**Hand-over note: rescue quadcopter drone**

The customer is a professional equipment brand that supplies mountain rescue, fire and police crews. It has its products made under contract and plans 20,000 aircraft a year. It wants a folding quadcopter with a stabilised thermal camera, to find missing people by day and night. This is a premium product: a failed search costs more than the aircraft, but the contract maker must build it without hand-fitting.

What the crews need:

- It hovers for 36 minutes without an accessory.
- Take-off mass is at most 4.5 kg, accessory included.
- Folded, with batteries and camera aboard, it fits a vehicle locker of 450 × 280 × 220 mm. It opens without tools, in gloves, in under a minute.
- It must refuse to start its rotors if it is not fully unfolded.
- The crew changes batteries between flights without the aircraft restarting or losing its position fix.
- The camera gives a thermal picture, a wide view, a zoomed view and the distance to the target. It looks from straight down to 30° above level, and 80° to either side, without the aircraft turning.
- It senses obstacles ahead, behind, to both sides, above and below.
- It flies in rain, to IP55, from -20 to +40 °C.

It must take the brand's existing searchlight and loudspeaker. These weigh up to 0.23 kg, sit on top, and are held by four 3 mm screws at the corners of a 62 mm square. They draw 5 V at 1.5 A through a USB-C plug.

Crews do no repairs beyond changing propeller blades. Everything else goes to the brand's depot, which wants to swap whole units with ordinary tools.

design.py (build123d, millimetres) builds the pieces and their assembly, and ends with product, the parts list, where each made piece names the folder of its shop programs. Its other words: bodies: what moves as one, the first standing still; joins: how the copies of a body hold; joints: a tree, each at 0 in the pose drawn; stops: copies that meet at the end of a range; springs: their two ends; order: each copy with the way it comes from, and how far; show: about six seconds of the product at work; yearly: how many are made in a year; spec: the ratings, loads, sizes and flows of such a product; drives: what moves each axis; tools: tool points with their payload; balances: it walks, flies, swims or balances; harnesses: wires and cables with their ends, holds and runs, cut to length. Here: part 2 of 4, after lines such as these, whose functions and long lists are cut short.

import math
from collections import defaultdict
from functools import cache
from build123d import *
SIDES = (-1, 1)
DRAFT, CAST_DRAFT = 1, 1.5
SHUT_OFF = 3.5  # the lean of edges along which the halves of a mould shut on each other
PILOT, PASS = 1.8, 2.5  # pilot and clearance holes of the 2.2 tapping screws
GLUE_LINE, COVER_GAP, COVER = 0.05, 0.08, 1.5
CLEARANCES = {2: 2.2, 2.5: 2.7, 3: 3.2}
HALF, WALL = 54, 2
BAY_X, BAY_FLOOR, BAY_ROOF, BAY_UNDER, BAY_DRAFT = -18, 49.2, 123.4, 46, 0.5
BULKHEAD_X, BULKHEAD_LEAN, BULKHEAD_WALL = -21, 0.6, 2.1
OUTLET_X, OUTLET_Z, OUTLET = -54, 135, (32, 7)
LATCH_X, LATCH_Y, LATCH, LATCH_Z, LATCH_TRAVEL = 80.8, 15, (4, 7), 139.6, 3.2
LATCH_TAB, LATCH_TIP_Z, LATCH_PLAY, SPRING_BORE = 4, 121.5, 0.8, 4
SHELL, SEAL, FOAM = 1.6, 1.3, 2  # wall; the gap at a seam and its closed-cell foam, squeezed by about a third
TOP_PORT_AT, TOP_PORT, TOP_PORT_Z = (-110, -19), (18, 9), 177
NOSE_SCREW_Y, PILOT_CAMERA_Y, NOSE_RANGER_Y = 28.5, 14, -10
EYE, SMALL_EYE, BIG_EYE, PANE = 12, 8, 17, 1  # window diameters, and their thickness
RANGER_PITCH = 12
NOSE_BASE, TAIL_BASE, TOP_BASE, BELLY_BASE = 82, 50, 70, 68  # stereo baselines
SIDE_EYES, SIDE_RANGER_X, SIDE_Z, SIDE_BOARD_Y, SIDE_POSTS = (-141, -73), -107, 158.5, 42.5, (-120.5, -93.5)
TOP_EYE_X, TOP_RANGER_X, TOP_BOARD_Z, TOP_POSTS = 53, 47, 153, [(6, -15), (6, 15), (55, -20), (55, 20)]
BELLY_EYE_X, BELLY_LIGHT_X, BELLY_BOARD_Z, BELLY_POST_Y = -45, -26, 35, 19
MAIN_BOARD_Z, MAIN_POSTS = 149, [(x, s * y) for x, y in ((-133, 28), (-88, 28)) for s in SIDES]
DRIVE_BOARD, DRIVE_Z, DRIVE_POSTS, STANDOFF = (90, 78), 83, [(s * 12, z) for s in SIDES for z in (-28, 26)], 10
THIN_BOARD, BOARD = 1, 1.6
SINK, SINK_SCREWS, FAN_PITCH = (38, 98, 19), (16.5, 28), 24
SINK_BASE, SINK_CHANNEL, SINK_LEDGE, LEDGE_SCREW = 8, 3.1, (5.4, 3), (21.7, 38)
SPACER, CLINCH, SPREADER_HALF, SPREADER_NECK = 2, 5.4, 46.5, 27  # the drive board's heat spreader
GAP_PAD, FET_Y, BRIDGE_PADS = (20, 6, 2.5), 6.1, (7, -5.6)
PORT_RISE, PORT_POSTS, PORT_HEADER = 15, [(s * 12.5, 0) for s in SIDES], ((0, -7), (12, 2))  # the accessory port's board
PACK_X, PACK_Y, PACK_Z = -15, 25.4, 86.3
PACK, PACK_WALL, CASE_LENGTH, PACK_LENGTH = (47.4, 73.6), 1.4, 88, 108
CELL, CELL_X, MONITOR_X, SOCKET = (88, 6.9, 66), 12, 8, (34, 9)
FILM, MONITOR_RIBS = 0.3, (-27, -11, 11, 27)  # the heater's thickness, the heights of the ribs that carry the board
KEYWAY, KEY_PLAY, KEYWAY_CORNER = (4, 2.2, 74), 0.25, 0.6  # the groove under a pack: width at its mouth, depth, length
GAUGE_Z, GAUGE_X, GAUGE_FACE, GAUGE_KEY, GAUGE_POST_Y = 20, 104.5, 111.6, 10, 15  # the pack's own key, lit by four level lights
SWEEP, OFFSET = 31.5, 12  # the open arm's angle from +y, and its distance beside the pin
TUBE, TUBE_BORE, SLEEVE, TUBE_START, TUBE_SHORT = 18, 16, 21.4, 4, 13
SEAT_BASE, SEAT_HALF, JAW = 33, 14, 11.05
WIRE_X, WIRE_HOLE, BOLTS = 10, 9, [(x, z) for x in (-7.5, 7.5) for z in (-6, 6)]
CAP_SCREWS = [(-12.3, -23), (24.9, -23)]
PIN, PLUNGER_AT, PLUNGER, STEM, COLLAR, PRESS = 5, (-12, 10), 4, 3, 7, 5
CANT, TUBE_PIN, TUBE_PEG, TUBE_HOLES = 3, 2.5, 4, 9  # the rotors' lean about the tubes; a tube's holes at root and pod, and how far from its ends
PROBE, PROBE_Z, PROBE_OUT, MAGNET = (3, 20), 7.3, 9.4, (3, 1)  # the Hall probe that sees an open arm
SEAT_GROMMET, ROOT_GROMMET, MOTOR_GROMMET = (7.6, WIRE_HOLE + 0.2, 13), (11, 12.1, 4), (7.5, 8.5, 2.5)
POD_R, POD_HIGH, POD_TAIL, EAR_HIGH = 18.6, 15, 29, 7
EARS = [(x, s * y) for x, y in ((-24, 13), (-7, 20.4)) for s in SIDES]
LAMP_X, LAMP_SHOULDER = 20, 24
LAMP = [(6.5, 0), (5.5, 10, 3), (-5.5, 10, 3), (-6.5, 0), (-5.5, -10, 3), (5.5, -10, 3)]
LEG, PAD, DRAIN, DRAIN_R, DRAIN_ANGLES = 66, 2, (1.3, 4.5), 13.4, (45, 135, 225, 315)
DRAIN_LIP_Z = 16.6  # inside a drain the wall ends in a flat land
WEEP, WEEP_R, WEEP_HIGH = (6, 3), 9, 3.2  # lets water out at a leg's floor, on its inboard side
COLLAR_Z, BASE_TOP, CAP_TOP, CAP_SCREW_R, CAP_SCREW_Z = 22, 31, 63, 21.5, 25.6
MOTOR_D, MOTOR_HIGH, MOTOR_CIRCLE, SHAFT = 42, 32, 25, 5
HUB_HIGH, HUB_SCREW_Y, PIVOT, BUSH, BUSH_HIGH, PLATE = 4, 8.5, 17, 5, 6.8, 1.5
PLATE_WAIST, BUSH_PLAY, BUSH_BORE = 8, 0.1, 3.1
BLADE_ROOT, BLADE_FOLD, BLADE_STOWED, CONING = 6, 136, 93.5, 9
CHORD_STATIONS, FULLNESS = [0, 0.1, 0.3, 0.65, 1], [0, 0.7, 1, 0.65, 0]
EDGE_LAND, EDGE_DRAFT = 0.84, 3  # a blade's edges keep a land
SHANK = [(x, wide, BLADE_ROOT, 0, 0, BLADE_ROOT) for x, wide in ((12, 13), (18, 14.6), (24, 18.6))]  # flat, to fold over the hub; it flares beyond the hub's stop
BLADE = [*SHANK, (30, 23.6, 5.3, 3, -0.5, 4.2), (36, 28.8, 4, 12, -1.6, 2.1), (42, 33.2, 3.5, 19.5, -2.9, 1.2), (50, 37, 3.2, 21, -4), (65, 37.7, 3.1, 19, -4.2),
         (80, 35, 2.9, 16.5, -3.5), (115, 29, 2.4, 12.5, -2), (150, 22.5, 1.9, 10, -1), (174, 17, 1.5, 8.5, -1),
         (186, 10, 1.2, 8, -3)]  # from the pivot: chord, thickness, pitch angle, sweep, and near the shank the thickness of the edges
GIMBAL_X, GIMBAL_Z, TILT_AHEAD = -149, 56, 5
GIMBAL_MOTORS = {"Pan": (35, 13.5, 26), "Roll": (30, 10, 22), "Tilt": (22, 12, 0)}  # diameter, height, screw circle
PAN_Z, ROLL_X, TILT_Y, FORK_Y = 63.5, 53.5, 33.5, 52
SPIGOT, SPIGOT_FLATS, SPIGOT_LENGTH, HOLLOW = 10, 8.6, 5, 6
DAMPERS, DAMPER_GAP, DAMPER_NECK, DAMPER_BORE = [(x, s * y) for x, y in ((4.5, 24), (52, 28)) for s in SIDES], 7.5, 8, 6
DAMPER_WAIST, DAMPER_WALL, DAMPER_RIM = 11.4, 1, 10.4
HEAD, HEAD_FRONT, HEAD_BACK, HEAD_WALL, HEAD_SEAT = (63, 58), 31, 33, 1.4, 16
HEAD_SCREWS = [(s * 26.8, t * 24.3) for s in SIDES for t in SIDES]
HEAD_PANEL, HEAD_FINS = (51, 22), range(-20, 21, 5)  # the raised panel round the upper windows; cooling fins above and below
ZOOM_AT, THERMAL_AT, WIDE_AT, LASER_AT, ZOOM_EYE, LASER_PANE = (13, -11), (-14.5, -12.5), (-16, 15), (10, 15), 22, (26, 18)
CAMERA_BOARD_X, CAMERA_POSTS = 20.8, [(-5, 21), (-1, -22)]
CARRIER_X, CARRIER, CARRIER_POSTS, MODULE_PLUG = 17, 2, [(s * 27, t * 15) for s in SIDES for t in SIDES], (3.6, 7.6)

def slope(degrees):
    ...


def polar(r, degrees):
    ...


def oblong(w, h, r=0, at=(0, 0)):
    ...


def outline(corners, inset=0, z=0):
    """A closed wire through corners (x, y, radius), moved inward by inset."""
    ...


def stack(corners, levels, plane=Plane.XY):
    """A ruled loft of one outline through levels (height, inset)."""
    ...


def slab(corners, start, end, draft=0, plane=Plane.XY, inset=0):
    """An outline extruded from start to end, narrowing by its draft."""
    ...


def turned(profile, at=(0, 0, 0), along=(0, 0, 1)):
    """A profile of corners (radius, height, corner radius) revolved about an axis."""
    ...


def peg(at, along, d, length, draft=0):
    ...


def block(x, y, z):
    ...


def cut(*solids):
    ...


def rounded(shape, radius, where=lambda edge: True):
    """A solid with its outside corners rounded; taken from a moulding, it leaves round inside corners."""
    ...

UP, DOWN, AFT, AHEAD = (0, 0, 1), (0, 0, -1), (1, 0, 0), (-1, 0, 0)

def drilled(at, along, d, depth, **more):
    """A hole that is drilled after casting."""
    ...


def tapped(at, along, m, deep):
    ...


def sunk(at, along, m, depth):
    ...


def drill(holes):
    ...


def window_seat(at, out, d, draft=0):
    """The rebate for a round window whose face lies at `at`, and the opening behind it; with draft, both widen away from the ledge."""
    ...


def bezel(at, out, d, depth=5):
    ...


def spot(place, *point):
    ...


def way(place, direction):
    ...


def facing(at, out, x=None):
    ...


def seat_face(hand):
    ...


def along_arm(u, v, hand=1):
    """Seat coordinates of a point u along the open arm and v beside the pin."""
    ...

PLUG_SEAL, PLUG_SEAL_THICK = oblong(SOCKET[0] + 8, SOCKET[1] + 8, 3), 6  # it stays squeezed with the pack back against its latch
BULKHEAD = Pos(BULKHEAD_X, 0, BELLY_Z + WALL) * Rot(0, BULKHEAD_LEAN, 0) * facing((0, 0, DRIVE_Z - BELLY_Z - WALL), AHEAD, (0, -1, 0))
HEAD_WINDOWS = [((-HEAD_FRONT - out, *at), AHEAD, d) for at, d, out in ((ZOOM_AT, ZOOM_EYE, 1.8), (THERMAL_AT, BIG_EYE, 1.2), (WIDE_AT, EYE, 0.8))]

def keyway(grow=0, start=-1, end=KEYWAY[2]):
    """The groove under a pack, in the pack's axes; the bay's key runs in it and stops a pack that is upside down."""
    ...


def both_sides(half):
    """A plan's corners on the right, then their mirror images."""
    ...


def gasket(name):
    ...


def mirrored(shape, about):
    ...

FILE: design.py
# The heat spreader stands on the bulkhead behind the drive board, in that board's axes. Its two flanges carry the heat sink and lead the bridges' heat into it.
LEDGE_Z = MAIN_BOARD_Z - SINK_BASE
SPREADER = BULKHEAD * Pos(0, 0, STANDOFF - SPACER - PLATE)
SPREADER_BEND, FLANGE_EDGE, NUT_HOLE, SERRATION = 90 + BULKHEAD_LEAN, 3.8, 3.8, 0.15
FLANGE_SCREWS = [spot(SPREADER.inverse(), OUTLET_X + LEDGE_SCREW[0], s * LEDGE_SCREW[1], LEDGE_Z) for s in SIDES]
FLANGE = (FLANGE_SCREWS[0].Z - 2 * PLATE - polar(2 * PLATE, BULKHEAD_LEAN)[1]) / polar(1, BULKHEAD_LEAN)[0] + FLANGE_EDGE
SPREADER_TOP = FLANGE_SCREWS[0].Y - polar(2 * PLATE, BULKHEAD_LEAN)[0] + polar(FLANGE - FLANGE_EDGE, BULKHEAD_LEAN)[1]


def spreader_outline(top):
    half = [(SPREADER_HALF, -DRIVE_BOARD[1] / 2, 3), (SPREADER_HALF, top, 0), (SPREADER_NECK, top, 0), (SPREADER_NECK, 40, 2), (18.5, 40, 1.5), (18.5, 32, 1.5)]
    return half + [(-x, y, r) for x, y, r in half[::-1]]


def spreader_windows():
    """For the battery plugs, and over the soldered ends of the motor sockets."""
    return ([oblong(SOCKET[0] + 1, SOCKET[1] + 2, 1.5, (s * PACK_Y, PACK_Z - DRIVE_Z)) for s in SIDES]
            + [oblong(2 * PHASE_PITCH + 5, 5, 2, (a * MOTOR_PADS[0], b * MOTOR_PADS[1])) for a in SIDES for b in SIDES])


def make_heat_spreader():
    knee = Axis((0, SPREADER_TOP, 2 * PLATE), AFT)
    with BuildPart() as spreader:
        with BuildSketch():
            add(Face(outline(spreader_outline(SPREADER_TOP))))
            add([Face(outline(window)) for window in spreader_windows()], mode=Mode.SUBTRACT)
            with Locations(*DRIVE_POSTS):
                Circle(CLINCH / 2, mode=Mode.SUBTRACT)
        extrude(amount=PLATE)
        for end in spreader.faces().group_by(Axis.Y)[-1]:
            revolve(end, knee, SPREADER_BEND)
            extrude(end.rotate(knee, SPREADER_BEND), FLANGE)
        cut(*[peg(at + way(SPREADER.inverse(), UP), way(SPREADER.inverse(), DOWN), NUT_HOLE, 4) for at in FLANGE_SCREWS])
    return spreader.part


# ---- Batteries
def pack_level(x, inset=0):
    return x, inset - x * slope(BAY_DRAFT)


def case_room(wall=PACK_WALL, past=0):
    return stack(oblong(*PACK, 4), [pack_level(wall, wall), pack_level(CASE_LENGTH + past, wall)], Plane.YZ) - keyway(wall * 0.85)


def make_battery_case():
    with BuildPart() as case:
        add(stack(oblong(*PACK, 4), [pack_level(0, 0.8), pack_level(0.8), pack_level(CASE_LENGTH)], Plane.YZ))
        cut(rounded(case_room(past=1), PACK_WALL / 2, lambda edge: edge.center().X < CASE_LENGTH), rounded(keyway(), KEYWAY_CORNER))
        add([slab(oblong(2.4, 1.1, 0, (s * 21.7, z)), MONITOR_X, 1, -0.6, Plane.YZ) for s in SIDES for z in MONITOR_RIBS])
        cut(slab(oblong(SOCKET[0] + 0.1, SOCKET[1] + 0.1, 1), -1, 3, plane=Plane.YZ))
    return case.part


@cache
def battery_cap_body(inset=0):
    shoulder = LATCH_X - LATCH[0] / 2 - LATCH_PLAY - PACK_X
    with BuildPart() as cap:
        add(stack(oblong(*PACK, 4), [(CASE_LENGTH - bool(inset), pack_level(CASE_LENGTH, inset)[1]), (PACK_LENGTH + 6, inset - 0.3)], Plane.YZ))
        add(slab([(80, -45), (100, -45), (PACK_LENGTH + 3, 22, 6), (PACK_LENGTH - 2, 45), (80, 45)], -30, 30, plane=Plane.XZ, inset=inset), mode=Mode.INTERSECT)
        fillet([e for e in cap.edges() if e.bounding_box().min.X > 95 and (abs(e.center().Y) > 15 or abs(e.center().Z) > 30)], 3 - inset)
        cut(slab(oblong(32, 10, 1, (0, 39.9)), shoulder - inset, 120, -DRAFT, Plane.YZ, -inset))
    return cap.part


def make_battery_cap():
    key = ((GAUGE_FACE, 0, GAUGE_Z), AFT, GAUGE_KEY)
    with BuildPart() as cap:
        add([battery_cap_body(), bezel(*key, 3)])
        cut(battery_cap_body(PACK_WALL))
        # Tongues that locate it in the case for welding
        add([slab(oblong(20, 1.8, 0, (0, s * 35.2)), CASE_LENGTH - 2, CASE_LENGTH, plane=Plane.YZ) for s in SIDES])
        add([slab(oblong(20, 2.4, 0, (0, s * 35.5)), CASE_LENGTH, 105, -0.6, Plane.YZ) & battery_cap_body(PACK_WALL / 2) for s in SIDES])
        # Ribs behind the cells' pads and bosses for the gauge board
        ribs = [slab(oblong(1, 14, 0, (s * y, -4)), CELL_X + CELL[0] + 2, 112, -0.6, Plane.YZ) for s in SIDES for y in (5, 10.5, 16)]
        bosses = [(GAUGE_X, s * GAUGE_POST_Y, GAUGE_Z) for s in SIDES]
        add([rib & battery_cap_body(PACK_WALL / 2) for rib in ribs + [peg(at, AFT, 4.4, 8, -0.6) for at in bosses]])
        cut(*[peg(at, AFT, PILOT, 4.4) for at in bosses], window_seat(*key))
    return cap.part


def make_gauge_key():
    r, stem = GAUGE_KEY / 2, GAUGE_FACE - GAUGE_X - 2.5
    with BuildPart() as key:
        add(turned([(0, 0.5), (r - 1.6, 0.5), (r - 1, 0), (r, 0), (r, -PANE), (r - 1, -PANE), (r - 1, -3), (r - 0.6, -3), (r - 0.6, -3.4), (r - 1.4, -4.1), (r - 2.1, -4.1),
                    (r - 2.2, -0.5), (1.5, -0.5), (1.3, -stem), (0, -stem)]))
    return key.part


def make_cell_pad():
    return gasket("Cell pad")


def make_side_pad():
    return gasket("Side pad")


def make_end_pad():
    return gasket("End pad")


def make_plug_seal():
    with BuildPart() as seal:
        add(slab(PLUG_SEAL, 0, PLUG_SEAL_THICK))
        cut(slab(oblong(*SOCKET, 1), 0, PLUG_SEAL_THICK))
    return seal.part


def make_battery_latch():
    a, drop, pin = LATCH[0] / 2, LATCH_Z - LATCH_TIP_Z, LATCH_TAB + LATCH_SPRING["fitted_length"] - LATCH_TRAVEL
    section = [(-a, -drop), (-a + 0.8, -drop), (a, -drop + 3), (a, 0), (18, 0, 1), (18, LATCH_TAB, 1), (-a, LATCH_TAB)]
    with BuildPart() as latch:
        add(stack(section, [(-LATCH[1] / 2, 0.04), (0, 0), (LATCH[1] / 2, 0.04)], Plane.XZ))
        add(turned([(0, 2), (1.2, 2), (1.2, pin), (0, pin)]))  # guides the spring and ends the lift
    return latch.part


# ---- Arms
SEAT_PLAN = [(-10, -SEAT_BASE, 2), (28, -SEAT_BASE, 2), (28, -18.5, 4), (3, 11, 8), (*along_arm(10, 25.8), 2)]


def seat_holes(hand=1):
    face = seat_face(hand)
    inward = way(face, (0, -1, 0))
    return [*[sunk(spot(face, x, 3.3 - z * 2 * slope(CAST_DRAFT), z), inward, 3, 6) for x, z in BOLTS],
            drilled(face.position, -inward, WIRE_HOLE, 7.5), drilled(spot(face, 0, 0, PROBE_Z), -inward, PROBE[0] + 0.1, 5),
            drilled((0, 0, -SEAT_HALF), UP, PIN - 0.2, 6, ream=PIN),
            drilled((*along_arm(*PLUNGER_AT, hand), -SEAT_HALF), UP, PLUNGER - 0.2, 6, ream=PLUNGER),
            *[tapped((hand * x, y, JAW), DOWN, 2.5, 7) for x, y in CAP_SCREWS]]


def make_seat_a(machined=True):
    stop = OFFSET + SLEEVE / 2 + 0.15 - JAW * slope(CAST_DRAFT)  # the open arm's stop lies just past the lock
    pocket = [along_arm(30, stop), (*along_arm(-7.2, stop), 6), (-8.4, -21.7, 1.5), (-8.4, -29, 1), (21.8, -29, 1), (21.8, -19.5, 2), (45, -19.5), (45, 30)]
    with BuildPart() as seat:
        add(slab(SEAT_PLAN, -SEAT_HALF, JAW, CAST_DRAFT))
        cut(slab(pocket, -JAW, JAW + 1, -CAST_DRAFT))
        if machined:
            drill(seat_holes())
    return seat.part


def make_seat_b(machined=True):
    return mirrored(make_seat_a(machined), Plane.YZ)


def seat_cap_holes(hand=1):
    return [drilled((0, 0, JAW), UP, PIN - 0.2, 6, ream=PIN),
            drilled((*along_arm(*PLUNGER_AT, hand), JAW), UP, STEM - 0.2, 6, ream=STEM),
            *[drilled((hand * x, y, JAW), UP, CLEARANCES[2.5], 5) for x, y in CAP_SCREWS]]


def make_seat_cap_a(machined=True):
    inset = (SEAT_HALF + JAW) * slope(CAST_DRAFT)
    with BuildPart() as cap:
        add(stack([(x, max(y, 0.5 - SEAT_BASE), r) for x, y, r in SEAT_PLAN], [(JAW, inset), (SEAT_HALF - 0.5, inset + 0.1), (SEAT_HALF, inset + 0.6)]))
        add(turned([(4.8, -1), (4.8, 0), (5, 3.5), (6.4, 3.5), (7, 0), (7, -1)], (*along_arm(*PLUNGER_AT), SEAT_HALF)))
        if machined:
            drill(seat_cap_holes())
    return cap.part


def make_seat_cap_b(machined=True):
    return mirrored(make_seat_cap_a(machined), Plane.YZ)


ROOT_HALF, ROOT_LENGTH, TONGUE_Z = 10, 28, 6.4
PLUNGER_ANGLE = math.degrees(math.atan2(*PLUNGER_AT[::-1]))
TONGUE_R, RAMP, RAMP_RISE = 22.6, (4, 12), 2.8  # the ramp's foot and tip, measured from the plunger
PRONG, MAGNET_AT = [(21.8, 7), (18.2, 13.6)], 4.7  # the tongue's face toward the probe, and the magnet's place along it
LUG_R, LUG_Z = 19.65, 4.8  # the lug behind that face, outside the collar's track


def from_plunger(outward, beside):
    c, s = polar(1, PLUNGER_ANGLE)
    return outward * c - beside * s, outward * s + beside * c


TONGUE = [(2, 0), (2, 21.6), (*polar(TONGUE_R, 96), 2), *[(*polar(TONGUE_R / math.cos(math.radians(13)), angle), 19) for angle in (109, 135)],
          (*from_plunger(*PRONG[0]), 10), (*from_plunger(*PRONG[1]), 0.6), (*from_plunger(2.4, RAMP[1]), 0.6), (-5, -1)]
TONGUE_HUB = [(0, -6), (6.3, -6), (6.6, TONGUE_Z), (6.7, ROOT_HALF), (0, ROOT_HALF)]


def tube_pin_place(hand=1):
    """Under the sleeve, parallel to the rotor's shaft."""
    return Pos(TUBE_START + TUBE_HOLES, hand * OFFSET, 0) * Rot(180 - hand * CANT, 0, 0) * Pos(0, 0, SLEEVE / 2)


def magnet_place(hand=1):
    """On the tongue's prong, with +z outward; it faces the probe's tip when the arm is locked."""
    start, end = (Vector(x, hand * y, PROBE_Z) for x, y in (from_plunger(*corner) for corner in PRONG))
    along = (end - start).normalized()
    return facing(start + along * MAGNET_AT, along.cross(Vector(0, 0, hand))) * Pos(0, 0, -PROBE_Z * slope(CAST_DRAFT))


def root_holes(hand=1):
    pin, magnet = tube_pin_place(hand), magnet_place(hand)
    return [drilled((0, 0, ROOT_HALF), DOWN, 6.8, 24, ream=7), drilled((PLUNGER_AT[0], hand * PLUNGER_AT[1], ROOT_HALF), DOWN, COLLAR - 0.2, 7, ream=COLLAR),
            drilled(pin.position, way(pin, DOWN), TUBE_PIN, 3), drilled(magnet.position, way(magnet, DOWN), MAGNET[0] + 0.1, MAGNET[1])]


def root_bore(hand=1):
    return turned([(0, -3), (6, -3), (6.3, TUBE_START), (TUBE / 2 + 0.03, TUBE_START), (TUBE / 2 + 0.25, ROOT_LENGTH), (0, ROOT_LENGTH)], (0, hand * OFFSET, 0), AFT)


def under_tongue():
    """The room for plunger and cable, and the ramp that presses the plunger down as the arm opens."""
    foot, tip = RAMP
    ramp = [(foot, TONGUE_Z), (tip, TONGUE_Z + RAMP_RISE), (tip + 4, TONGUE_Z + RAMP_RISE), (tip + 4, -6), (foot - (TONGUE_Z + 6) * slope(SHUT_OFF), -6)]
    hub = turned(TONGUE_HUB)
    lug = turned([(LUG_R, LUG_Z), (2 * LUG_R, LUG_Z), (2 * LUG_R, ROOT_HALF), (LUG_R - (ROOT_HALF - LUG_Z) * slope(SHUT_OFF), ROOT_HALF)])
    return [turned([(0, -6), (19.6, -6), (19.3, TONGUE_Z), (0, TONGUE_Z)]) - hub, slab(ramp, 1, 25, plane=Plane.YZ).rotate(Axis.Z, PLUNGER_ANGLE) - hub - lug]


def ramp_step(low):
    """The ramp's plan, widening downward; the parting climbs its leaning sides."""
    plan = [TONGUE[-1], TONGUE[-2][:2], TONGUE[-3][:2], from_plunger(24, RAMP[1]), from_plunger(24, 0), from_plunger(4, 0)]
    return slab(plan, TONGUE_Z + RAMP_RISE, low, -SHUT_OFF)


def make_root_a(machined=True):
    """Origin on the hinge pin, the tube along +x."""
    lean = ROOT_HALF * slope(CAST_DRAFT)
    knuckle = [(-6.2, -10.8, 6), (15, 2.5), (15, OFFSET + 4), (5, 22.2, 2), (-1, 22.2, 1), (-1, 6.6, 1), (-6.2, 3.3, 5.5)]
    reach = math.hypot(*PLUNGER_AT)
    with BuildPart() as root:
        add(stack(TONGUE, [(-4, 0.1), (0, 0), (ROOT_HALF, lean)]))  # lock tongue with a stiffening rim
        cut(*under_tongue())
        add(turned(TONGUE_HUB) & ramp_step(0))
        add(stack(knuckle, [(-ROOT_HALF, lean), (0, 0), (ROOT_HALF, lean)]))
        add(turned([(0, 1), (SLEEVE / 2, 1), (SLEEVE / 2, ROOT_LENGTH - 0.4), (SLEEVE / 2 - 0.4, ROOT_LENGTH), (0, ROOT_LENGTH)], (0, OFFSET, 0), AFT))
        add(slab(oblong(4, 16, 0, (0.6, 13)), TONGUE_Z + 1, 0, DRAFT))
        cut(root_bore())
        slot = Plane.XZ * Face(outline([(reach - 2.15, 6), (reach + 2.15, 6), (reach + 2.3, 11), (reach - 2.3, 11)]))
        cut(Solid.revolve(slot, 75, Axis.Z).rotate(Axis.Z, PLUNGER_ANGLE))
        cut(*[peg((0, 0, s * ROOT_HALF), (0, 0, -s), 6.2, ROOT_HALF, 2) for s in SIDES])
        if machined:
            drill(root_holes())
    return root.part


def make_root_b(machined=True):
    return mirrored(make_root_a(machined), Plane.XZ)


PIN_PROFILE = [(0, 1.6), (3.6, 1.6), (4.2, 1), (4.2, 0), (2.49, 0), (2.49, -27.6), (2.24, -27.6), (2.24, -28.4), (2.5, -28.4), (2.5, -32.5), (0, -32.5)]
PIN_THREAD = (-32.5, -28.4)  # M5, for the nut that sets the hinge's friction
PIN_SLOT = (1.2, 0.7)  # width and floor of the slot that holds the pin against that nut


def make_hinge_pin():
    with BuildPart() as pin:
        add(turned(PIN_PROFILE))
        cut(slab(oblong(10, PIN_SLOT[0]), PIN_SLOT[1], 3))
    return pin.part


# The collar lies wholly under the tip of the root's 19 degree ramp, and its top has the ramp's slope; both are greased
PLUNGER_PROFILE = [(1.68, -15), (1.98, -14.7), (1.98, 1), (3.25, 1), (3.45, 1.2), (3.45, 8.5), (1.98, 9), (1.98, JAW), (1.48, JAW), (1.48, 22), (1.2, 22.3)]
BUTTON_Z = SEAT_HALF + PRESS
KNURL = (BUTTON_Z + 0.5, BUTTON_Z + 3)  # holds the button


def make_plunger():
    with BuildPart() as plunger:
        add(turned([(0, PLUNGER_PROFILE[0][1]), *PLUNGER_PROFILE, (0, PLUNGER_PROFILE[-1][1])]))
    return plunger.part


def make_lock_button():
    with BuildPart() as button:
        add(turned([(1.8, 0), (4.5, 0), (4.4, 4.5, 1), (0, 4.5), (0, 3.3), (1.44, 3.3), (1.44, 0.4)]))
    return button.part


LOCK_SPRING = dict(wire=0.5, outer=5.6, active_coils=8, free_length=17, fitted_length=JAW + 1)
LATCH_SPRING = dict(wire=0.35, outer=3.6, active_coils=10, free_length=14, fitted_length=11.4)


def coil(wire, outer, fitted_length, **_):
    with BuildPart() as spring:
        with BuildSketch():
            Circle(outer / 2)
            Circle(outer / 2 - wire, mode=Mode.SUBTRACT)
        extrude(amount=fitted_length)
    return spring.part


def make_lock_spring():
    return coil(**LOCK_SPRING)


def make_latch_spring():
    return coil(**LATCH_SPRING)


def pod_openings():
    """The tube's bed and the light's window, half in each half of a pod."""
    return [peg((-8, 0, 0), AHEAD, TUBE + 2 * GLUE_LINE, 70), slab(LAMP, 8, 70, plane=Plane.YZ)]


def pod_half(outside, inside):
    """Half a pod above its parting: a body of revolution with the tube's saddle, the light's hood and four ears."""
    with BuildPart() as half:
        add(turned(outside))
        add(turned([(0, 8), (11.2, 8), (11.2, POD_TAIL + 1), (0, POD_TAIL + 1)], along=AHEAD) & slab(oblong(2 * POD_TAIL, 60), 0, 14, 3))
        add(stack(oblong(14, 17.4, 2.5, (16.5, 0)), [(0, 0), (10.5, 0.9), (12.2, 2.2)]))
        add([slab(oblong(6.8, 9, 3.2, (x, y - math.copysign(1.1, y))), 0, EAR_HIGH, 2) for x, y in EARS])
        cut(turned(inside), *pod_openings())
        r, tip = TUBE_PEG / 2 - 0.03, TUBE_BORE / 2 - 0.3  # a peg in the tube's cross hole clocks the pod and holds it on
        add(turned([(0, tip), (r - 0.3, tip), (r - 0.02, tip + 0.3), (r + 0.02, tip + 2), (0, tip + 2)], (-TUBE_SHORT - TUBE_HOLES, 0, 0)))
    return half.part


SEAT_ROOM = [(0, 0), (POD_R - 1.8, 0), (POD_R - 2.3, POD_HIGH - 2.5, 0.8), (0, POD_HIGH - 2.5)]
LEG_ROOM = [(0, 0), (POD_R - 1.8, 0), (POD_R - 2.1, 9, 3), (11.2, 17.5, 8), (8.8, LEG - 2, 1), (0, LEG - 2)]
BASE_ROOM = [(0, 0), (POD_R - 1.8, 0), (POD_R - 2.3, BASE_TOP - 3, 1), (0, BASE_TOP - 2)]
LEAD_X = 10.5


def motor_seat_holes():
    return ([drilled((*polar(MOTOR_CIRCLE / 2, 45 + 90 * k), POD_HIGH), DOWN, CLEARANCES[3], 4.5) for k in range(4)]
            + [tapped((x, y, 0), UP, 2.5, EAR_HIGH + 1) for x, y in EARS])


def make_motor_seat(machined=True):
    with BuildPart() as seat:
        add(pod_half([(0, 0), (POD_R, 0), (POD_R - 0.4, POD_HIGH, 1), (0, POD_HIGH)], SEAT_ROOM))
        cut(peg((LEAD_X, 0, POD_HIGH - 3), UP, MOTOR_GROMMET[1] + 0.2, 3.5, CAST_DRAFT))
        if machined:
            drill(motor_seat_holes())
    return seat.part


def drain_lips():
    return [slab(oblong(2.4, DRAIN[1] + 0.5, 0.4, (DRAIN_R - 1.3, 0)), DRAIN_LIP_Z, 12, -5).rotate(Axis.Z, angle) for angle in DRAIN_ANGLES]


def make_leg():
    with BuildPart() as leg:
        add(pod_half([(0, 0), (POD_R, 0), (POD_R - 0.3, 10, 4), (13, 18.5, 8), (10.5, LEG, 1.2), (0, LEG)], LEG_ROOM))
        cut(*[peg((x, y, 0), UP, 2.8, EAR_HIGH) for x, y in EARS])
        cut(*[slab(oblong(*DRAIN, 0.5, (DRAIN_R, 0)), 11, 26, -DRAFT).rotate(Axis.Z, angle) for angle in DRAIN_ANGLES])
        cut(*drain_lips(), slab(oblong(*WEEP, 0.5, (-WEEP_R, 0)), LEG - WEEP_HIGH, LEG + 1, -SHUT_OFF))
    return leg.part


def make_antenna_base():
    with BuildPart() as base:
        add(pod_half([(0, 0), (POD_R, 0), (POD_R - 0.45, BASE_TOP - 2), (17.1, BASE_TOP - 2), (17.1, BASE_TOP), (0, BASE_TOP)], BASE_ROOM))
        add([slab(oblong(5, 4, 0, (0, s * 15.2)), CAP_SCREW_Z - 3, BASE_TOP - 2.5, -DRAFT) for s in SIDES])
        cut(*[peg((x, y, 0), UP, 2.8, EAR_HIGH) for x, y in EARS], peg((0, 0, BASE_TOP), DOWN, 7, 4, DRAFT), *cap_screw_holes(PILOT))
    return base.part


def cap_screw_holes(d, start=12.5):
    return [peg((0, s * start, CAP_SCREW_Z), (0, s, 0), d, 60) for s in SIDES]


CAP_ROOM = [(0, COLLAR_Z), (18.9, COLLAR_Z), (18.42, COLLAR_Z + 1), (18.3, BASE_TOP + 0.2), (17.3, BASE_TOP + 0.2), (16.7, CAP_TOP - SHELL, 1), (0, CAP_TOP - SHELL)]


def make_antenna_cap():
    with BuildPart() as cap:
        add(turned([(0, COLLAR_Z), (24.5, COLLAR_Z), (24.2, 31.5, 1.2), (20, 32.2, 0.8), (18.5, CAP_TOP, 2), (0, CAP_TOP + 0.4)]))
        groove = turned([(20.1, COLLAR_Z), (22.9, COLLAR_Z), (22.6, 30), (20.3, 30)])
        cut(turned(CAP_ROOM), groove - slab(oblong(7.4, 70), COLLAR_Z - 1, 31, -DRAFT))
        cut(*cap_screw_holes(PASS), *cap_screw_holes(4.6, CAP_SCREW_R))
    return cap.part


def hub_plan(waist):
    return [(-PIVOT - 6.5, -5, 5), (0, -waist, 12), (PIVOT + 6.5, -5, 5), (PIVOT + 6.5, 5, 5), (0, waist, 12), (-PIVOT - 6.5, 5, 5)]


def hub_holes():
    return [drilled((0, 0, 0), UP, SHAFT - 0.2, 12, ream=SHAFT), *[tapped((s * PIVOT, 0, HUB_HIGH), DOWN, 3, HUB_HIGH + 1) for s in SIDES],
            *[sunk((0, s * HUB_SCREW_Y, HUB_HIGH), DOWN, 3, HUB_HIGH + 2) for s in SIDES]]


def make_hub(machined=True):
    with BuildPart() as hub:
        add(slab(hub_plan(14.5), 0, HUB_HIGH, CAST_DRAFT))
        add(slab(oblong(12.1, 7.2, 3.5), HUB_HIGH, HUB_HIGH + BUSH_HIGH, CAST_DRAFT))  # the folded blades' stop
        if machined:
            drill(hub_holes())
    return hub.part


def make_hub_plate():
    with BuildPart() as plate:
        add(slab(hub_plan(PLATE_WAIST), 0, PLATE))
        with Locations((-PIVOT, 0), (PIVOT, 0)):
            Hole(CLEARANCES[3] / 2)
        Hole(SHAFT / 2)
    return plate.part


def make_blade_bush():
    with BuildPart() as bush:
        Cylinder((BUSH - BUSH_PLAY) / 2, BUSH_HIGH, align=(Align.CENTER, Align.CENTER, Align.MIN))
        chamfer(bush.edges().filter_by(GeomType.CIRCLE).sort_by(Axis.Z)[-1], 0.2)
        Hole(BUSH_BORE / 2)
    return bush.part


def camber_line(x, chord, thick, pitch, sweep, land=EDGE_LAND):
    """Points from the leading to the trailing edge of a blade section, each with half the thickness there."""
    line, coning = [], CONING * (x / BLADE[-1][0]) ** 2 if x > SHANK[-1][0] else 0
    for along, full in zip(CHORD_STATIONS, FULLNESS):
        y = sweep + chord * (0.5 - along)
        rise = y * slope(pitch) + chord * along * (1 - along) * min(pitch, 10) / 70 + coning
        line.append((Vector(x, y, rise), Vector(0, 0, (land + (thick - land) * full) / 2)))
    return line


def blade_section(row):
    """The outline across a blade; its edges lean in from the camber line."""
    line = camber_line(*row)
    (nose, edge), (tail, _) = line[0], line[-1]
    lean = Vector(0, edge.Z * slope(EDGE_DRAFT))
    upper, lower = ([point + half * s + lean * (2 * along - 1) for along, (point, half) in zip(CHORD_STATIONS, line)] for s in (1, -1))
    return Wire([Edge.make_spline(upper, parameters=CHORD_STATIONS), Edge.make_line(upper[-1], tail), Edge.make_line(tail, lower[-1]),
                 Edge.make_spline(lower[::-1], parameters=[1 - s for s in CHORD_STATIONS[::-1]]), Edge.make_line(lower[0], nose), Edge.make_line(nose, upper[0])])

def make_blade_ccw():
    sections = [blade_section(row) for row in BLADE]
    lug, r, lean = SHANK[0][0], SHANK[0][1] / 2, BLADE_ROOT / 2 * slope(EDGE_DRAFT)
    with BuildPart() as blade:
        add(stack([(-r, -r, r - 0.1), (lug + 1, -r), (lug + 1, r), (-r, r, r - 0.1)], [(-BLADE_ROOT / 2, lean), (0, 0), (BLADE_ROOT / 2, lean)]))
        split(bisect_by=Plane.YZ.offset(lug), keep=Keep.BOTTOM)
        add(Solid.make_loft(sections[:len(SHANK)]))
        add(Solid.make_loft(sections).split(Plane.YZ.offset(SHANK[-1][0])))  # the aerofoil runs out of the shank with no step
        Hole(BUSH / 2 + 0.05)
    return blade.part


def make_blade_cw():
    return mirrored(make_blade_ccw(), Plane.XZ)


def make_light_lens():
    with BuildPart() as lens:
        add(stack(LAMP, [(LAMP_X, COVER_GAP + 0.05), (LAMP_SHOULDER, COVER_GAP), (LAMP_X + 5.5, 1.5)], Plane.YZ))
        cut(stack(LAMP, [(LAMP_X, 1.3), (LAMP_X + 3.4, 1.4), (LAMP_X + 4.2, 2.2)], Plane.YZ))
    return lens.part


# ---- Gimbal
DAMPER_PLATE = both_sides([(24, 12, 6), (59, 20, 4), (59, 35.5, 6), (-2, 30.5, 6), (-18, 12, 8)])
PLATE_SLOT = (11, (0, 0), (9, 0))


def motor_screws(name):
    return [polar(GIMBAL_MOTORS[name][2] / 2, 60 + 120 * k) for k in range(3)]


def make_damper_plate():
    width, start, end = PLATE_SLOT
    with BuildPart() as plate:
        with BuildSketch():
            add(Face(outline(DAMPER_PLATE)))
            with Locations(*DAMPERS):
                Circle(DAMPER_NECK / 2, mode=Mode.SUBTRACT)
            with Locations(*motor_screws("Pan")):
                Circle(CLEARANCES[2] / 2, mode=Mode.SUBTRACT)
            SlotCenterPoint(((start[0] + end[0]) / 2, 0), end, width, mode=Mode.SUBTRACT)
        extrude(amount=PLATE)
    return plate.part


def damper_wall(inset):
    """The ball between plate and chin, from its lower neck upward."""
    neck = DAMPER_NECK / 2 - inset
    return [(neck, 0.9), (DAMPER_WAIST / 2 + 0.3 - inset, DAMPER_GAP / 2, 3 - inset), (neck, DAMPER_GAP - 0.9)]


def damper_core():
    r, low, high = DAMPER_BORE / 2, -PLATE - 3, 40
    return turned([(0, low), (r, low), *damper_wall(DAMPER_WALL), (r, high), (0, high)])


def make_damper():  # a thin ball of 60 Shore A: the gimbal rides at about 20 Hz, a third of the rotors' speed in hover
    neck, rim, top = DAMPER_NECK / 2, DAMPER_RIM / 2, DAMPER_GAP + WALL
    with BuildPart() as damper:
        add(turned([(0, -PLATE - 1.8), (neck, -PLATE - 1.8), (rim, -PLATE - 0.5), (rim, -PLATE), (neck, -PLATE), (neck, 0), (rim - 0.4, 0), (rim - 0.4, 0.7), *damper_wall(0),
                    (rim - 0.4, DAMPER_GAP - 0.7), (rim - 0.4, DAMPER_GAP), (neck, DAMPER_GAP), (neck, top), (rim, top), (rim, top + 0.5), (neck, top + 1.8), (0, top + 1.8)]))
        cut(damper_core())
    return damper.part


# Cups that the gimbal motors are screwed to: place of the rim (+z into the cup), motor, depth
PAN_CUP = (facing((0, 0, PAN_Z), DOWN, AFT), "Pan", 10.3)
ROLL_CUP = (facing((ROLL_X - TILT_AHEAD + GIMBAL_MOTORS["Roll"][1], 0, 0), AFT, UP), "Roll", 6.4)
FORK_CUP = (facing((ROLL_X, 0, 0), AHEAD, (0, -1, 0)), "Roll", 8.2)


def cup(place, name, depth):
    r = GIMBAL_MOTORS[name][0] / 2
    return turned([(0, 0), (r, 0), (r, depth - 0.6, 1), (0, depth)]).moved(place)


def cup_room(place, name, depth):
    r = GIMBAL_MOTORS[name][0] / 2 - 1.5
    room = turned([(0, 0), (r, 0), (r - 0.4, depth - 2.1, 0.8), (0, depth - 1.6)])
    return room.cut(*[peg((x, y, 0), UP, 5.6, depth, -3) for x, y in motor_screws(name)]).moved(place)


def cup_holes(place, name, depth):
    return [sunk(spot(place, x, y, depth - 0.6), way(place, DOWN), 2, depth + 1) for x, y in motor_screws(name)]


ARM_SIDE = [(10, 62.8), (30, 62.8, 10), (65.4, 31, 10), (65.4, 8), (59, 8), (59, 17), (53, 25, 4), (24, 53, 5), (10, 53.3)]
ARM_CHANNEL = [(14, 61.2), (29.5, 61.2, 8), (63.9, 30.3, 8), (63.9, 11.5), (60.4, 11.5), (60.4, 27.5, 3), (27.2, 57.7, 3), (14, 57.7)]
ARM_HALF = 7


def make_pan_arm(machined=True):
    lean = ARM_HALF * slope(CAST_DRAFT)
    with BuildPart() as arm:
        add(stack(ARM_SIDE, [(-ARM_HALF, lean), (0, 0), (ARM_HALF, lean)], Plane.XZ))
        add([cup(*PAN_CUP), cup(*ROLL_CUP)])
        cut(cup_room(*PAN_CUP), cup_room(*ROLL_CUP))
        cut(arm_channel())
        if machined:
            drill(cup_holes(*PAN_CUP) + cup_holes(*ROLL_CUP))
    return arm.part


def arm_channel():
    return stack(ARM_CHANNEL, [(-ARM_HALF + 2, 0.3), (ARM_HALF, 0), (ARM_HALF + 12, -0.3)], Plane.XZ)


def make_pan_arm_cover():
    with BuildPart() as cover:
        add(slab(ARM_CHANNEL, ARM_HALF - COVER, ARM_HALF, DRAFT, Plane.XZ, COVER_GAP))
    return cover.part


FORK_HALF, RING_Y = 8, 39
FORK_SIDE = [(53.2, 10), (53.2, 35, 12), (37, 51.5, 12), (5, 51.5), (5, 44), (34, 44, 6), (46.6, 31.8, 6), (46.8, 10)]
FORK_CHANNEL = [(51.7, 11.5), (51.7, 34.4, 10.5), (36.4, 50, 10.5), (12.6, 50), (12.6, 46.5), (34.4, 46.5, 7.5), (48.2, 32.4, 7.5), (48.2, 11.5)]


def fork_side(corners, side):
    return [(c[0], side * c[1], *c[2:]) for c in corners]


def fork_channel(side):
    corners = fork_side(FORK_CHANNEL, side) if side < 0 else [(c[0], max(c[1], 17), *c[2:]) for c in FORK_CHANNEL]
    return stack(corners, [(FORK_HALF - 2, 0.35), (-FORK_HALF, 0), (-FORK_HALF - 12, -0.3)])


def fork_bore(side):
    """As cast, with a notch that opens into the cable channel."""
    return peg((0, side * FORK_Y, 0), (0, -side, 0), 21.4, FORK_Y - RING_Y + 1, CAST_DRAFT) + slab(oblong(11, 6, 1, (11.5, 0)), -side * FORK_Y, -side * 46, 3, Plane.XZ)


def fork_holes():
    return cup_holes(*FORK_CUP) + [drilled((0, s * FORK_Y, 0), (0, -s, 0), 21.7, 21, ream=22) for s in SIDES]


def make_fork(machined=True):
    lean = FORK_HALF * slope(CAST_DRAFT)
    with BuildPart() as fork:
        add(cup(*FORK_CUP))
        for s in SIDES:
            add(stack(fork_side(FORK_SIDE, s), [(-FORK_HALF, lean), (0, 0), (FORK_HALF, lean)]))
            add(turned([(0, RING_Y - 2), (12.8, RING_Y + 0.6), (12.8, FORK_Y), (0, FORK_Y)], along=(0, s, 0)))
            cut(fork_bore(s), fork_channel(s))
        cut(cup_room(*FORK_CUP), peg((0, -RING_Y, 0), (0, 1, 0), 20, 2 * RING_Y))
        if machined:
            drill(fork_holes())
    return fork.part


def make_fork_cover():
    with BuildPart() as cover:
        add(slab(fork_side(FORK_CHANNEL, -1), COVER - FORK_HALF, -FORK_HALF, DRAFT, inset=COVER_GAP))
    return cover.part


def make_fork_cap():
    with BuildPart() as cap:
        add(turned([(0, 0), (12.8, 0), (12.75, 0.6), (12, 1.2), (0, 1.2)]))
        add(stack(oblong(12, 12, 3, (13, 0)), [(0, 0), (0.6, 0.05), (1.2, 0.8)]))
        add(turned([(9.8, 0), (10.95, 0), (10.95, -1), (9.8, -1)]))
    return cap.part


def head_body(depth, inset=0):
    """Half of the camera head, from the tilt axis forward (depth < 0) or back."""
    sign, deep = math.copysign(1, depth), abs(depth)
    edge = 1.6 if depth < 0 else 6
    levels = [(0, inset), (deep - edge - inset * 0.4, inset + 0.6), (deep - inset, edge + 0.6 + inset * 0.4)]
    return stack(oblong(*HEAD, 5), [(sign * x, i) for x, i in levels], Plane.YZ)


def spigot_beds():
    """The tilt motor's spigot has two flats; the trunnion is round."""
    left, right = (peg((0, s * 20, 0), (0, s, 0), SPIGOT + GLUE_LINE, 40) for s in SIDES)
    return [left & slab(oblong(SPIGOT_FLATS + GLUE_LINE, 12), 0, 70, plane=Plane.XZ), right]


def head_half(depth):
    out = (math.copysign(1, depth), 0, 0)
    with BuildPart() as half:
        add(head_body(depth))
        add(peg((0, -TILT_Y, 0), (0, 1, 0), 17, 2 * TILT_Y) & slab(oblong(2 * TILT_Y - 0.4, 40), 0, depth / 2, 3, Plane.YZ))
        corners = [slab(oblong(10, 10, 3.2, (y + math.copysign(1.7, y), z + math.copysign(1.7, z))), 0, depth, -DRAFT, Plane.YZ) for y, z in HEAD_SCREWS]
        cut(head_body(depth, HEAD_WALL).cut(*corners), *spigot_beds())
    return half.part


VENT_FLOOR = 29.9  # the vents are blind and the case itself sheds the heat
WINDOW_DRAFT, LASER_LEDGE = 3, 0.2 - HEAD_FRONT  # of the die-cast window seats; the face that the laser's window lies on
HEAD_VENTS = [oblong(17, 2.2, 1, (-15, z)) for z in (9.5, 13.5, 17.5)]


def head_front_holes():
    return [drilled((0, y, z), AHEAD, CLEARANCES[2], 19) for y, z in HEAD_SCREWS]


def laser_opening():
    return slab(oblong(*LASER_PANE, 2, LASER_AT), LASER_LEDGE, -HEAD_FRONT + 2, -WINDOW_DRAFT, Plane.YZ, 1.5)


def make_camera_front(machined=True):
    with BuildPart() as case:
        add(head_half(-HEAD_FRONT))
        add(slab(oblong(3, 15, 0, (-30.4, 14.5)), -5, -HEAD_FRONT, -DRAFT, Plane.YZ) & head_body(-HEAD_FRONT, HEAD_WALL / 2))
        add([bezel(at, out, d, -at[0] - HEAD_FRONT + 0.5) for at, out, d in HEAD_WINDOWS])
        add(slab(oblong(*HEAD_PANEL, 4, (0, LASER_AT[1])), -HEAD_FRONT + 0.3, -HEAD_FRONT - 0.4, 8, Plane.YZ))
        add(slab(oblong(*LASER_PANE, 2, LASER_AT), -HEAD_FRONT + 0.5, -HEAD_FRONT - 0.8, 8, Plane.YZ, -1.4))
        cut(*[window_seat(*window, WINDOW_DRAFT) for window in HEAD_WINDOWS], slab(oblong(*LASER_PANE, 2, LASER_AT), LASER_LEDGE, -40, -WINDOW_DRAFT, Plane.YZ, -0.1))
        cut(laser_opening(), *[slab(vent, 34, VENT_FLOOR, 3, Plane.XZ) for vent in HEAD_VENTS])
        cut(*[peg((-HEAD_SEAT, y, z), AHEAD, 4.1, 24, -DRAFT) for y, z in HEAD_SCREWS])
        if machined:
            drill(head_front_holes())
    return case.part


def head_back_holes():
    seats = ((0, HEAD_SCREWS, 6), (CAMERA_BOARD_X + BOARD, CAMERA_POSTS, 4), (CARRIER_X + CARRIER, CARRIER_POSTS, 5))
    return [tapped((x, y, z), AFT, 2, deep) for x, spots, deep in seats for y, z in spots]


def make_camera_back(machined=True):
    with BuildPart() as case:
        add(head_half(HEAD_BACK))
        add([peg((CAMERA_BOARD_X + BOARD, y, z), AFT, 4.6, 14, -CAST_DRAFT) & head_body(HEAD_BACK, HEAD_WALL / 2) for y, z in CAMERA_POSTS])
        add([slab(oblong(7, 4.6, 2.2, (y + math.copysign(1.2, y), z)), CARRIER_X + CARRIER, HEAD_BACK, -CAST_DRAFT, Plane.YZ) & head_body(HEAD_BACK, HEAD_WALL / 2) for y, z in CARRIER_POSTS])
        add([slab(oblong(2.4, 3, 0, (y, s * (HEAD[1] / 2 + 0.2))), 0, 24, DRAFT, Plane.YZ) for y in HEAD_FINS for s in SIDES])
        if machined:
            drill(head_back_holes())
    return case.part


OPTICS = [(name, -y, z) for name, (y, z) in (("Zoom camera", ZOOM_AT), ("Thermal camera", THERMAL_AT), ("Wide camera", WIDE_AT), ("Laser rangefinder", LASER_AT))]  # seen from the front
CAMERA_SOCKET = (16, 3)


def cross(long, short):
    """The outline of two oblongs laid across each other, each given by its corner."""
    quarter = [long, (short[0], long[1]), short]
    half = quarter + [(-x, y) for x, y in quarter[::-1]]
    return [(s * x, s * y, 1) for s in (1, -1) for x, y in half]


CARRIER_OUTLINE = cross((29.3, 19.5), (22.5, 25))
CARRIER_WINDOWS = [oblong(MODULE_PLUG[0] + 0.8, MODULE_PLUG[1] + 0.8, 1, at) for _, *at in OPTICS] + [oblong(11, 7, 1, CAMERA_SOCKET)]


def module_feet(name):
    w, h = MODULES[name][0][:2]
    return [(s * (w / 2 - 2.5), s * (h / 2 - 3.5)) for s in SIDES]


def carrier_holes():
    return ([sunk((x + u, y + v, 0), UP, 2, CARRIER + 1) for name, x, y in OPTICS for u, v in module_feet(name)]
            + [drilled((x, y, 0), UP, CLEARANCES[2], CARRIER + 1) for x, y in CARRIER_POSTS])


def make_optics_carrier():  # keeps the four modules on one aim and leads their heat to the case
    with BuildPart() as carrier:
        with BuildSketch():
            add(Face(outline(CARRIER_OUTLINE)))
            add([Face(outline(window)) for window in CARRIER_WINDOWS], mode=Mode.SUBTRACT)
        extrude(amount=CARRIER)
        drill(carrier_holes())
    return carrier.part


TRUNNION_PROFILE = [(4.7, -SPIGOT_LENGTH), (SPIGOT / 2, 0.3 - SPIGOT_LENGTH), (SPIGOT / 2, 0), (10.2, 0), (10.5, 0.3), (10.5, 6.2), (10.2, 6.5), (5.5, 6.5), (5.5, 7.5), (3.99, 7.5), (3.99, 14.2), (3.7, 14.5)]


def make_trunnion():
    with BuildPart() as trunnion:
        add(turned([(0, TRUNNION_PROFILE[0][1]), *TRUNNION_PROFILE, (0, TRUNNION_PROFILE[-1][1])]))
    return trunnion.part


# ---- Circuit boards: outline, thickness, holes (x, y, d) and the modules soldered on top (piece, x, y, turn)
SIDE_BASE = SIDE_EYES[1] - SIDE_EYES[0]


def stereo(base, x=0, across=False, camera="Vision camera"):
    return [(camera, *((x, s * base / 2) if across else (s * base / 2, 0)), 0) for s in SIDES]


BOARDS = {
    "Drive board": (oblong(*DRIVE_BOARD, 3), BOARD, [(x, y, 2.7) for x, y in DRIVE_POSTS], []),
    "Processor board": (oblong(118, 68, 2, (-81, 0)), BOARD, [*[(x, y, PASS) for x, y in MAIN_POSTS], *[(OUTLET_X + a * SINK_SCREWS[0], b * SINK_SCREWS[1], 2.7) for a in SIDES for b in SIDES],
                                                              *[(TOP_PORT_AT[0] + x, TOP_PORT_AT[1] + y, CLEARANCES[2]) for x, y in PORT_POSTS]],
                        [("Inertial module", -108, 0, 0), ("Port header", TOP_PORT_AT[0] + PORT_HEADER[0][0], TOP_PORT_AT[1] + PORT_HEADER[0][1], 0)]),
    "Port board": (oblong(31, 21, 2, (0, 0.5)), BOARD, [(x, y, CLEARANCES[2]) for x, y in PORT_POSTS], []),
    "Positioning board": ([(0, -24, 2), (45, -24, 2), (45, -41, 2), (60, -41, 2), (60, 41, 2), (45, 41, 2), (45, 24, 2), (0, 24, 2)], BOARD, [(x, y, PASS) for x, y in TOP_POSTS],
                          [*stereo(TOP_BASE, TOP_EYE_X, True), ("Top ranger", TOP_RANGER_X, 0, 90)]),
    "Side board": (oblong(SIDE_BASE + 12, 14.6, 1, (0, -0.8)), THIN_BOARD, [(x - SIDE_RANGER_X, 0, PASS) for x in SIDE_POSTS], [*stereo(SIDE_BASE), ("Infrared ranger", 0, 0, 0)]),
    "Nose board": (oblong(NOSE_BASE + 12, 22, 4), THIN_BOARD, [(s * NOSE_SCREW_Y, 0, PASS) for s in SIDES],
                   [*stereo(NOSE_BASE, camera="Front camera"), ("Front ranger", -NOSE_RANGER_Y, 0, 90), ("Pilot camera", -PILOT_CAMERA_Y, 0, 0)]),
    "Tail board": (oblong(TAIL_BASE + 12, 20, 1, (0, -4.4)), THIN_BOARD, [(s * LATCH_Y, 0, PASS) for s in SIDES], [*stereo(TAIL_BASE), ("Infrared ranger", 0, 0, 0)]),
    "Belly board": ([(-7, -41, 1), (7, -41, 1), (7, -8, 1), (25, -8, 1), (25, 8, 1), (7, 8, 1), (7, 41, 1), (-7, 41, 1)], THIN_BOARD, [(0, s * BELLY_POST_Y, PASS) for s in SIDES],
                    [*stereo(BELLY_BASE, 0, True), ("Infrared ranger", 0, 0, 90)]),
    "Camera board": (cross((28.5, 11.5), (22.5, 26)), BOARD, [(-y, z, CLEARANCES[2]) for y, z in CAMERA_POSTS], []),
    "Light board": (oblong(10.6, 19.4, 3), THIN_BOARD, [], []),
    "Monitor board": (oblong(43.6, 66, 3), BOARD, [], [("Battery socket", 0, 0, 0)]),
    "Gauge board": (oblong(36, 16, 2, (0, -1)), THIN_BOARD, [(s * GAUGE_POST_Y, 0, PASS) for s in SIDES], []),
}
CONTACT_LEGS, CONTACT_HOLE = [3.6 * (k - 2.5) for k in range(6)], 1.8
MOTOR_PADS, PHASE_PITCH, PHASE_HOLE, PHASE_SOCKET = (30, 27.5), 7, 1.6, 8
LEG_HOLES = {"Monitor board": [(x, 0, CONTACT_HOLE) for x in CONTACT_LEGS],
             "Drive board": [(s * PACK_Y + x, PACK_Z - DRIVE_Z, CONTACT_HOLE) for s in SIDES for x in CONTACT_LEGS]
             + [(a * MOTOR_PADS[0] + k * PHASE_PITCH, b * MOTOR_PADS[1], PHASE_HOLE) for a in SIDES for b in SIDES for k in (-1, 0, 1)]}


def board(name):
    corners, thick, holes, _ = BOARDS[name]
    with BuildPart() as bare:
        with BuildSketch():
            add(Face(outline(corners)))
            for x, y, d in holes + LEG_HOLES.get(name, []):
                with Locations((x, y)):
                    Circle(d / 2, mode=Mode.SUBTRACT)
        extrude(amount=thick)
    return bare.part


def make_drive_board():
    return board("Drive board")


def make_processor_board():
    return board("Processor board")


def make_positioning_board():
    return board("Positioning board")


def make_side_board():
    return board("Side board")


def make_nose_board():
    return board("Nose board")


def make_tail_board():
    return board("Tail board")


def make_belly_board():
    return board("Belly board")


def make_camera_board():
    return board("Camera board")


def make_light_board():
    return board("Light board")


def make_port_board():
    return board("Port board")


def make_gauge_board():
    return board("Gauge board")


def make_monitor_board():
    return board("Monitor board")


# ---- Bought units
ON_BASE = (Align.CENTER, Align.CENTER, Align.MIN)
MOTOR_BEARINGS, MOTOR_FEET = (3, 21), [polar(MOTOR_CIRCLE / 2, 45 + 90 * k) for k in range(4)]
BLADE_PITCH, BLADES, GUIDE_PIN, GUIDE_PIN_X, CELL_TAB, HEATER_TAB = 4, 6, 3, 14, 24, 11  # battery contacts


def ring(bore, d, high):
    with BuildPart() as part:
        Cylinder(d / 2, high, align=ON_BASE)
        if bore:
            Hole(bore / 2)
    return part.part


def make_tube(row):
    length = tube_length(row)
    with BuildPart() as tube:
        add(ring(TUBE_BORE, TUBE, length))
        cut(peg((0, 0, TUBE_HOLES), AFT, TUBE_PIN, TUBE), peg((-TUBE, 0, length - TUBE_HOLES), AFT, TUBE_PEG, 2 * TUBE))
    return tube.part


def make_tube_pin():
    r = TUBE_PIN / 2
    with BuildPart() as pin:
        add(turned([(0, -3), (r - 0.3, -3), (r, -2.6), (r, 0), (2.2, 0), (1.7, 1.5, 1.2), (0, 1.6)]))
    return pin.part


def make_motor_base():
    with BuildPart() as base:
        add(turned([(5.5, 0), (19, 0), (19.6, 4), (7.5, 4), (7.5, 26), (5.5, 26), (5.5, 21), (4.6, 21), (4.6, 8), (5.5, 8)]))
        add(turned([(18.6, 7), (20.5, 7), (20.5, 8.4), (18.6, 8.4)]))
        with Locations((0, 0, 3)), PolarLocations(19.1, 6):
            Box(1.8, 5, 4.5, align=ON_BASE)
        cut(*[peg((x, y, 0), UP, 3, 4) for x, y in MOTOR_FEET])
    return base.part


def stator(bore, d, low, high, slots=12):
    with BuildPart() as core:
        add(turned([(bore / 2, low), (d / 2, low), (d / 2, high), (bore / 2, high)]))
        with PolarLocations(d / 2, slots):
            Box((d - bore) * 0.7, d * 0.04, 3 * high, mode=Mode.SUBTRACT)
    return core.part


def make_motor_bell():
    r = MOTOR_D / 2
    with BuildPart() as bell:
        add(turned([(0, 1), (3.4, 1), (3.4, 2.95), (SHAFT / 2, 2.95), (SHAFT / 2, 26), (3.4, 26), (3.4, 27), (11, 27), (11.6, 30), (r - 1.2, 30), (r - 1.2, 9), (r, 9),
                    (r, MOTOR_HIGH - 1), (r - 1, MOTOR_HIGH), (SHAFT / 2 - 0.02, MOTOR_HIGH), (SHAFT / 2 - 0.02, 35.6), (2.1, 36), (0, 36)]))
        with Locations((0, 0, 12)), PolarLocations(19, 14):
            Box(2.2, 6.4, 12, align=ON_BASE)  # magnets
        with BuildSketch(Plane.XY.offset(29)):
            with PolarLocations(14.8, 6, 30):
                RectangleRounded(5.6, 9, 2)
        extrude(amount=4, mode=Mode.SUBTRACT)
        cut(*[peg((0, s * HUB_SCREW_Y, 27), UP, 3, 5) for s in SIDES])
    return bell.part


END_PLATE, MINI = 2.5, (8, 12, 2.5)  # gimbal motors' end plates and bearings


def gimbal_case(name):
    d, high, circle = GIMBAL_MOTORS[name]
    top = high - END_PLATE - 0.3
    with BuildPart() as case:
        add(turned([(HOLLOW / 2 + 1, 0), (d / 2 - 0.3, 0), (d / 2, 0.3), (d / 2, top), (d / 2 - 0.8, top), (d / 2 - 0.8, END_PLATE), (6.7, END_PLATE), (6.7, top), (6, top), (6, 1), (HOLLOW / 2 + 1, 1)]))
        if circle:
            cut(*[peg((x, y, 0), UP, 2, END_PLATE) for x, y in motor_screws(name)])
    return case.part


def gimbal_stator(name):
    d, high, _ = GIMBAL_MOTORS[name]
    return stator(13.4, d - 4.4, END_PLATE + 0.4, high - END_PLATE - 0.4)


def gimbal_rotor(name):
    d, high, circle = GIMBAL_MOTORS[name]
    under = high - END_PLATE
    with BuildPart() as rotor:
        add(turned([(0, 1.3), (4, 1.3), (4, under), (d / 2 - 2, under), (d / 2 - 2, END_PLATE + 0.3), (d / 2 - 1, END_PLATE + 0.3), (d / 2 - 1, under), (d / 2 - 0.2, under), (d / 2 - 0.2, high), (0, high)]))
        if circle:
            cut(*[peg((x, y, under), UP, 2, END_PLATE) for x, y in motor_screws(name)])
        else:
            add(peg((0, 0, high), UP, SPIGOT, SPIGOT_LENGTH) & slab(oblong(SPIGOT_FLATS, 20), 0, 30))
        Hole(HOLLOW / 2)
    return rotor.part


def module(w, h, base, lenses=()):
    """A sensor module: a block with lens barrels (x, diameter, height)."""
    with BuildPart() as unit:
        with BuildSketch():
            RectangleRounded(w, h, min(w, h) / 5)
        extrude(amount=base)
        for x, d, high in lenses:
            add(turned([(0, 0), (d / 2, 0), (d / 2, high), (d * 0.4, high), (d * 0.25, high - d * 0.12), (0, high - d * 0.05)], (x, 0, 0)))
    return unit.part


MODULES = {  # sizes, what it is sold as, grams
    "Vision camera": ((10, 10, 3, [(0, 7, 7.8)]), "global-shutter stereo camera module, 3.3 V 0.2 W", 1.5),
    "Front camera": ((10, 10, 3, [(0, 7, 16)]), "global-shutter stereo camera module with long-range lens, 3.3 V 0.2 W", 2.2),
    **{name: ((20, 9, 3, [(s * RANGER_PITCH / 2, 5, high) for s in SIDES]), f"infrared time-of-flight ranger module 10 m with light tubes, {high} high, 3.3 V 0.3 W", grams)
       for name, high, grams in (("Infrared ranger", 7.8, 2), ("Top ranger", 13.6, 2.2), ("Front ranger", 16.5, 2.3))},
    "Pilot camera": ((16, 16, 7, [(0, 13, 17)]), "low-light pilot camera module 1080p, 3.3 V 0.6 W", 9),
    "Zoom camera": ((22, 22, 38, [(0, 18.5, 47.5)]), "zoom camera module 48 MP 21-75 mm, 5 V 1.5 W", 62),
    "Thermal camera": ((20, 20, 30, [(0, 14, 47)]), "thermal camera core 640 x 512, 9.1 mm, 5 V 1 W", 32),
    "Wide camera": ((16, 13, 32, [(0, 9, 46.5)]), "wide camera module 12 MP 84 degrees, 5 V 0.6 W", 14),
    "Laser rangefinder": ((23, 14, 42, [(-5.5, 10, 46), (5.5, 10, 46)]), "laser rangefinder module 1200 m, 5 V 1 W", 26),
    "Inertial module": ((22, 22, 12), "dual inertial module with barometers, damped inside, 3.3 V 0.3 W", 28),
    "Processor": ((19, 19, 2), "flight and vision processor module with radio, 5 V 10 W", 3),
    "Thermal pad": ((19, 19, 1.5), "thermal gap pad 19 x 19 x 1.5", 1.5),
    "Bridge pad": (GAP_PAD, "thermal gap pad {} x {} x {}".format(*GAP_PAD), 0.8),
}


def optic(name):
    """A payload module: two tapped feet, and a board-to-board plug that reaches through the carrier."""
    with BuildPart() as unit:
        add([module(*MODULES[name][0]), slab(oblong(*MODULE_PLUG, 0.5), 0, CARRIER_X - CAMERA_BOARD_X)])
        cut(*[peg((x, y, 0), UP, 2, 4) for x, y in module_feet(name)])
    return unit.part


def contact_blades(thick, wide, levels):
    return [stack(oblong(thick, wide, 0, ((k - (BLADES - 1) / 2) * BLADE_PITCH, 0)), levels) for k in range(BLADES)]


def make_battery_socket():
    r = GUIDE_PIN / 2 + 0.15
    with BuildPart() as socket:
        add(slab(oblong(*SOCKET, 1), 0, MONITOR_X))
        cut(*contact_blades(0.9, 6.4, [(1.2, 0), (MONITOR_X - 0.8, 0), (MONITOR_X, -0.45)]))
        cut(*[turned([(0, 0), (r, 0), (r, MONITOR_X - 1), (r + 0.6, MONITOR_X), (0, MONITOR_X)], (s * GUIDE_PIN_X, 0, 0)) for s in SIDES])
    return socket.part


def make_battery_plug():  # its pointed pins centre the pack from 1.5 aside before the blades touch
    r, face = GUIDE_PIN / 2, 15.2
    with BuildPart() as plug:
        add(slab(oblong(*SOCKET, 1), 0, face))
        add(contact_blades(0.8, 5.4, [(face, 0), (face + 5.2, 0), (face + 6, 0.25)]))
        add([turned([(0, 0), (r, 0), (r, 6), (0.5, 8), (0, 8)], (s * GUIDE_PIN_X, 0, face)) for s in SIDES])
    return plug.part


def make_phase_socket():
    with BuildPart() as socket:
        add(turned([(0, -BOARD - 0.6), (0.75, -BOARD - 0.6), (0.75, 0), (1.5, 0), (1.5, PHASE_SOCKET), (1.2, PHASE_SOCKET), (1, PHASE_SOCKET - 0.4), (1, 1), (0, 1)]))
    return socket.part


def pouch(thick, tab_z):
    """A flat cell or film with two tabs that reach the monitor board."""
    with BuildPart() as flat:
        add(block((CELL_X, CELL_X + CELL[0]), (-thick / 2, thick / 2), (-CELL[2] / 2, CELL[2] / 2)))
        add([slab(oblong(min(thick, 3), 8, 0, (0, s * tab_z)), MONITOR_X + BOARD, CELL_X, plane=Plane.YZ) for s in SIDES])
    return flat.part


def make_cell():
    return pouch(CELL[1], CELL_TAB)


def make_heater_film():
    return pouch(FILM, HEATER_TAB)
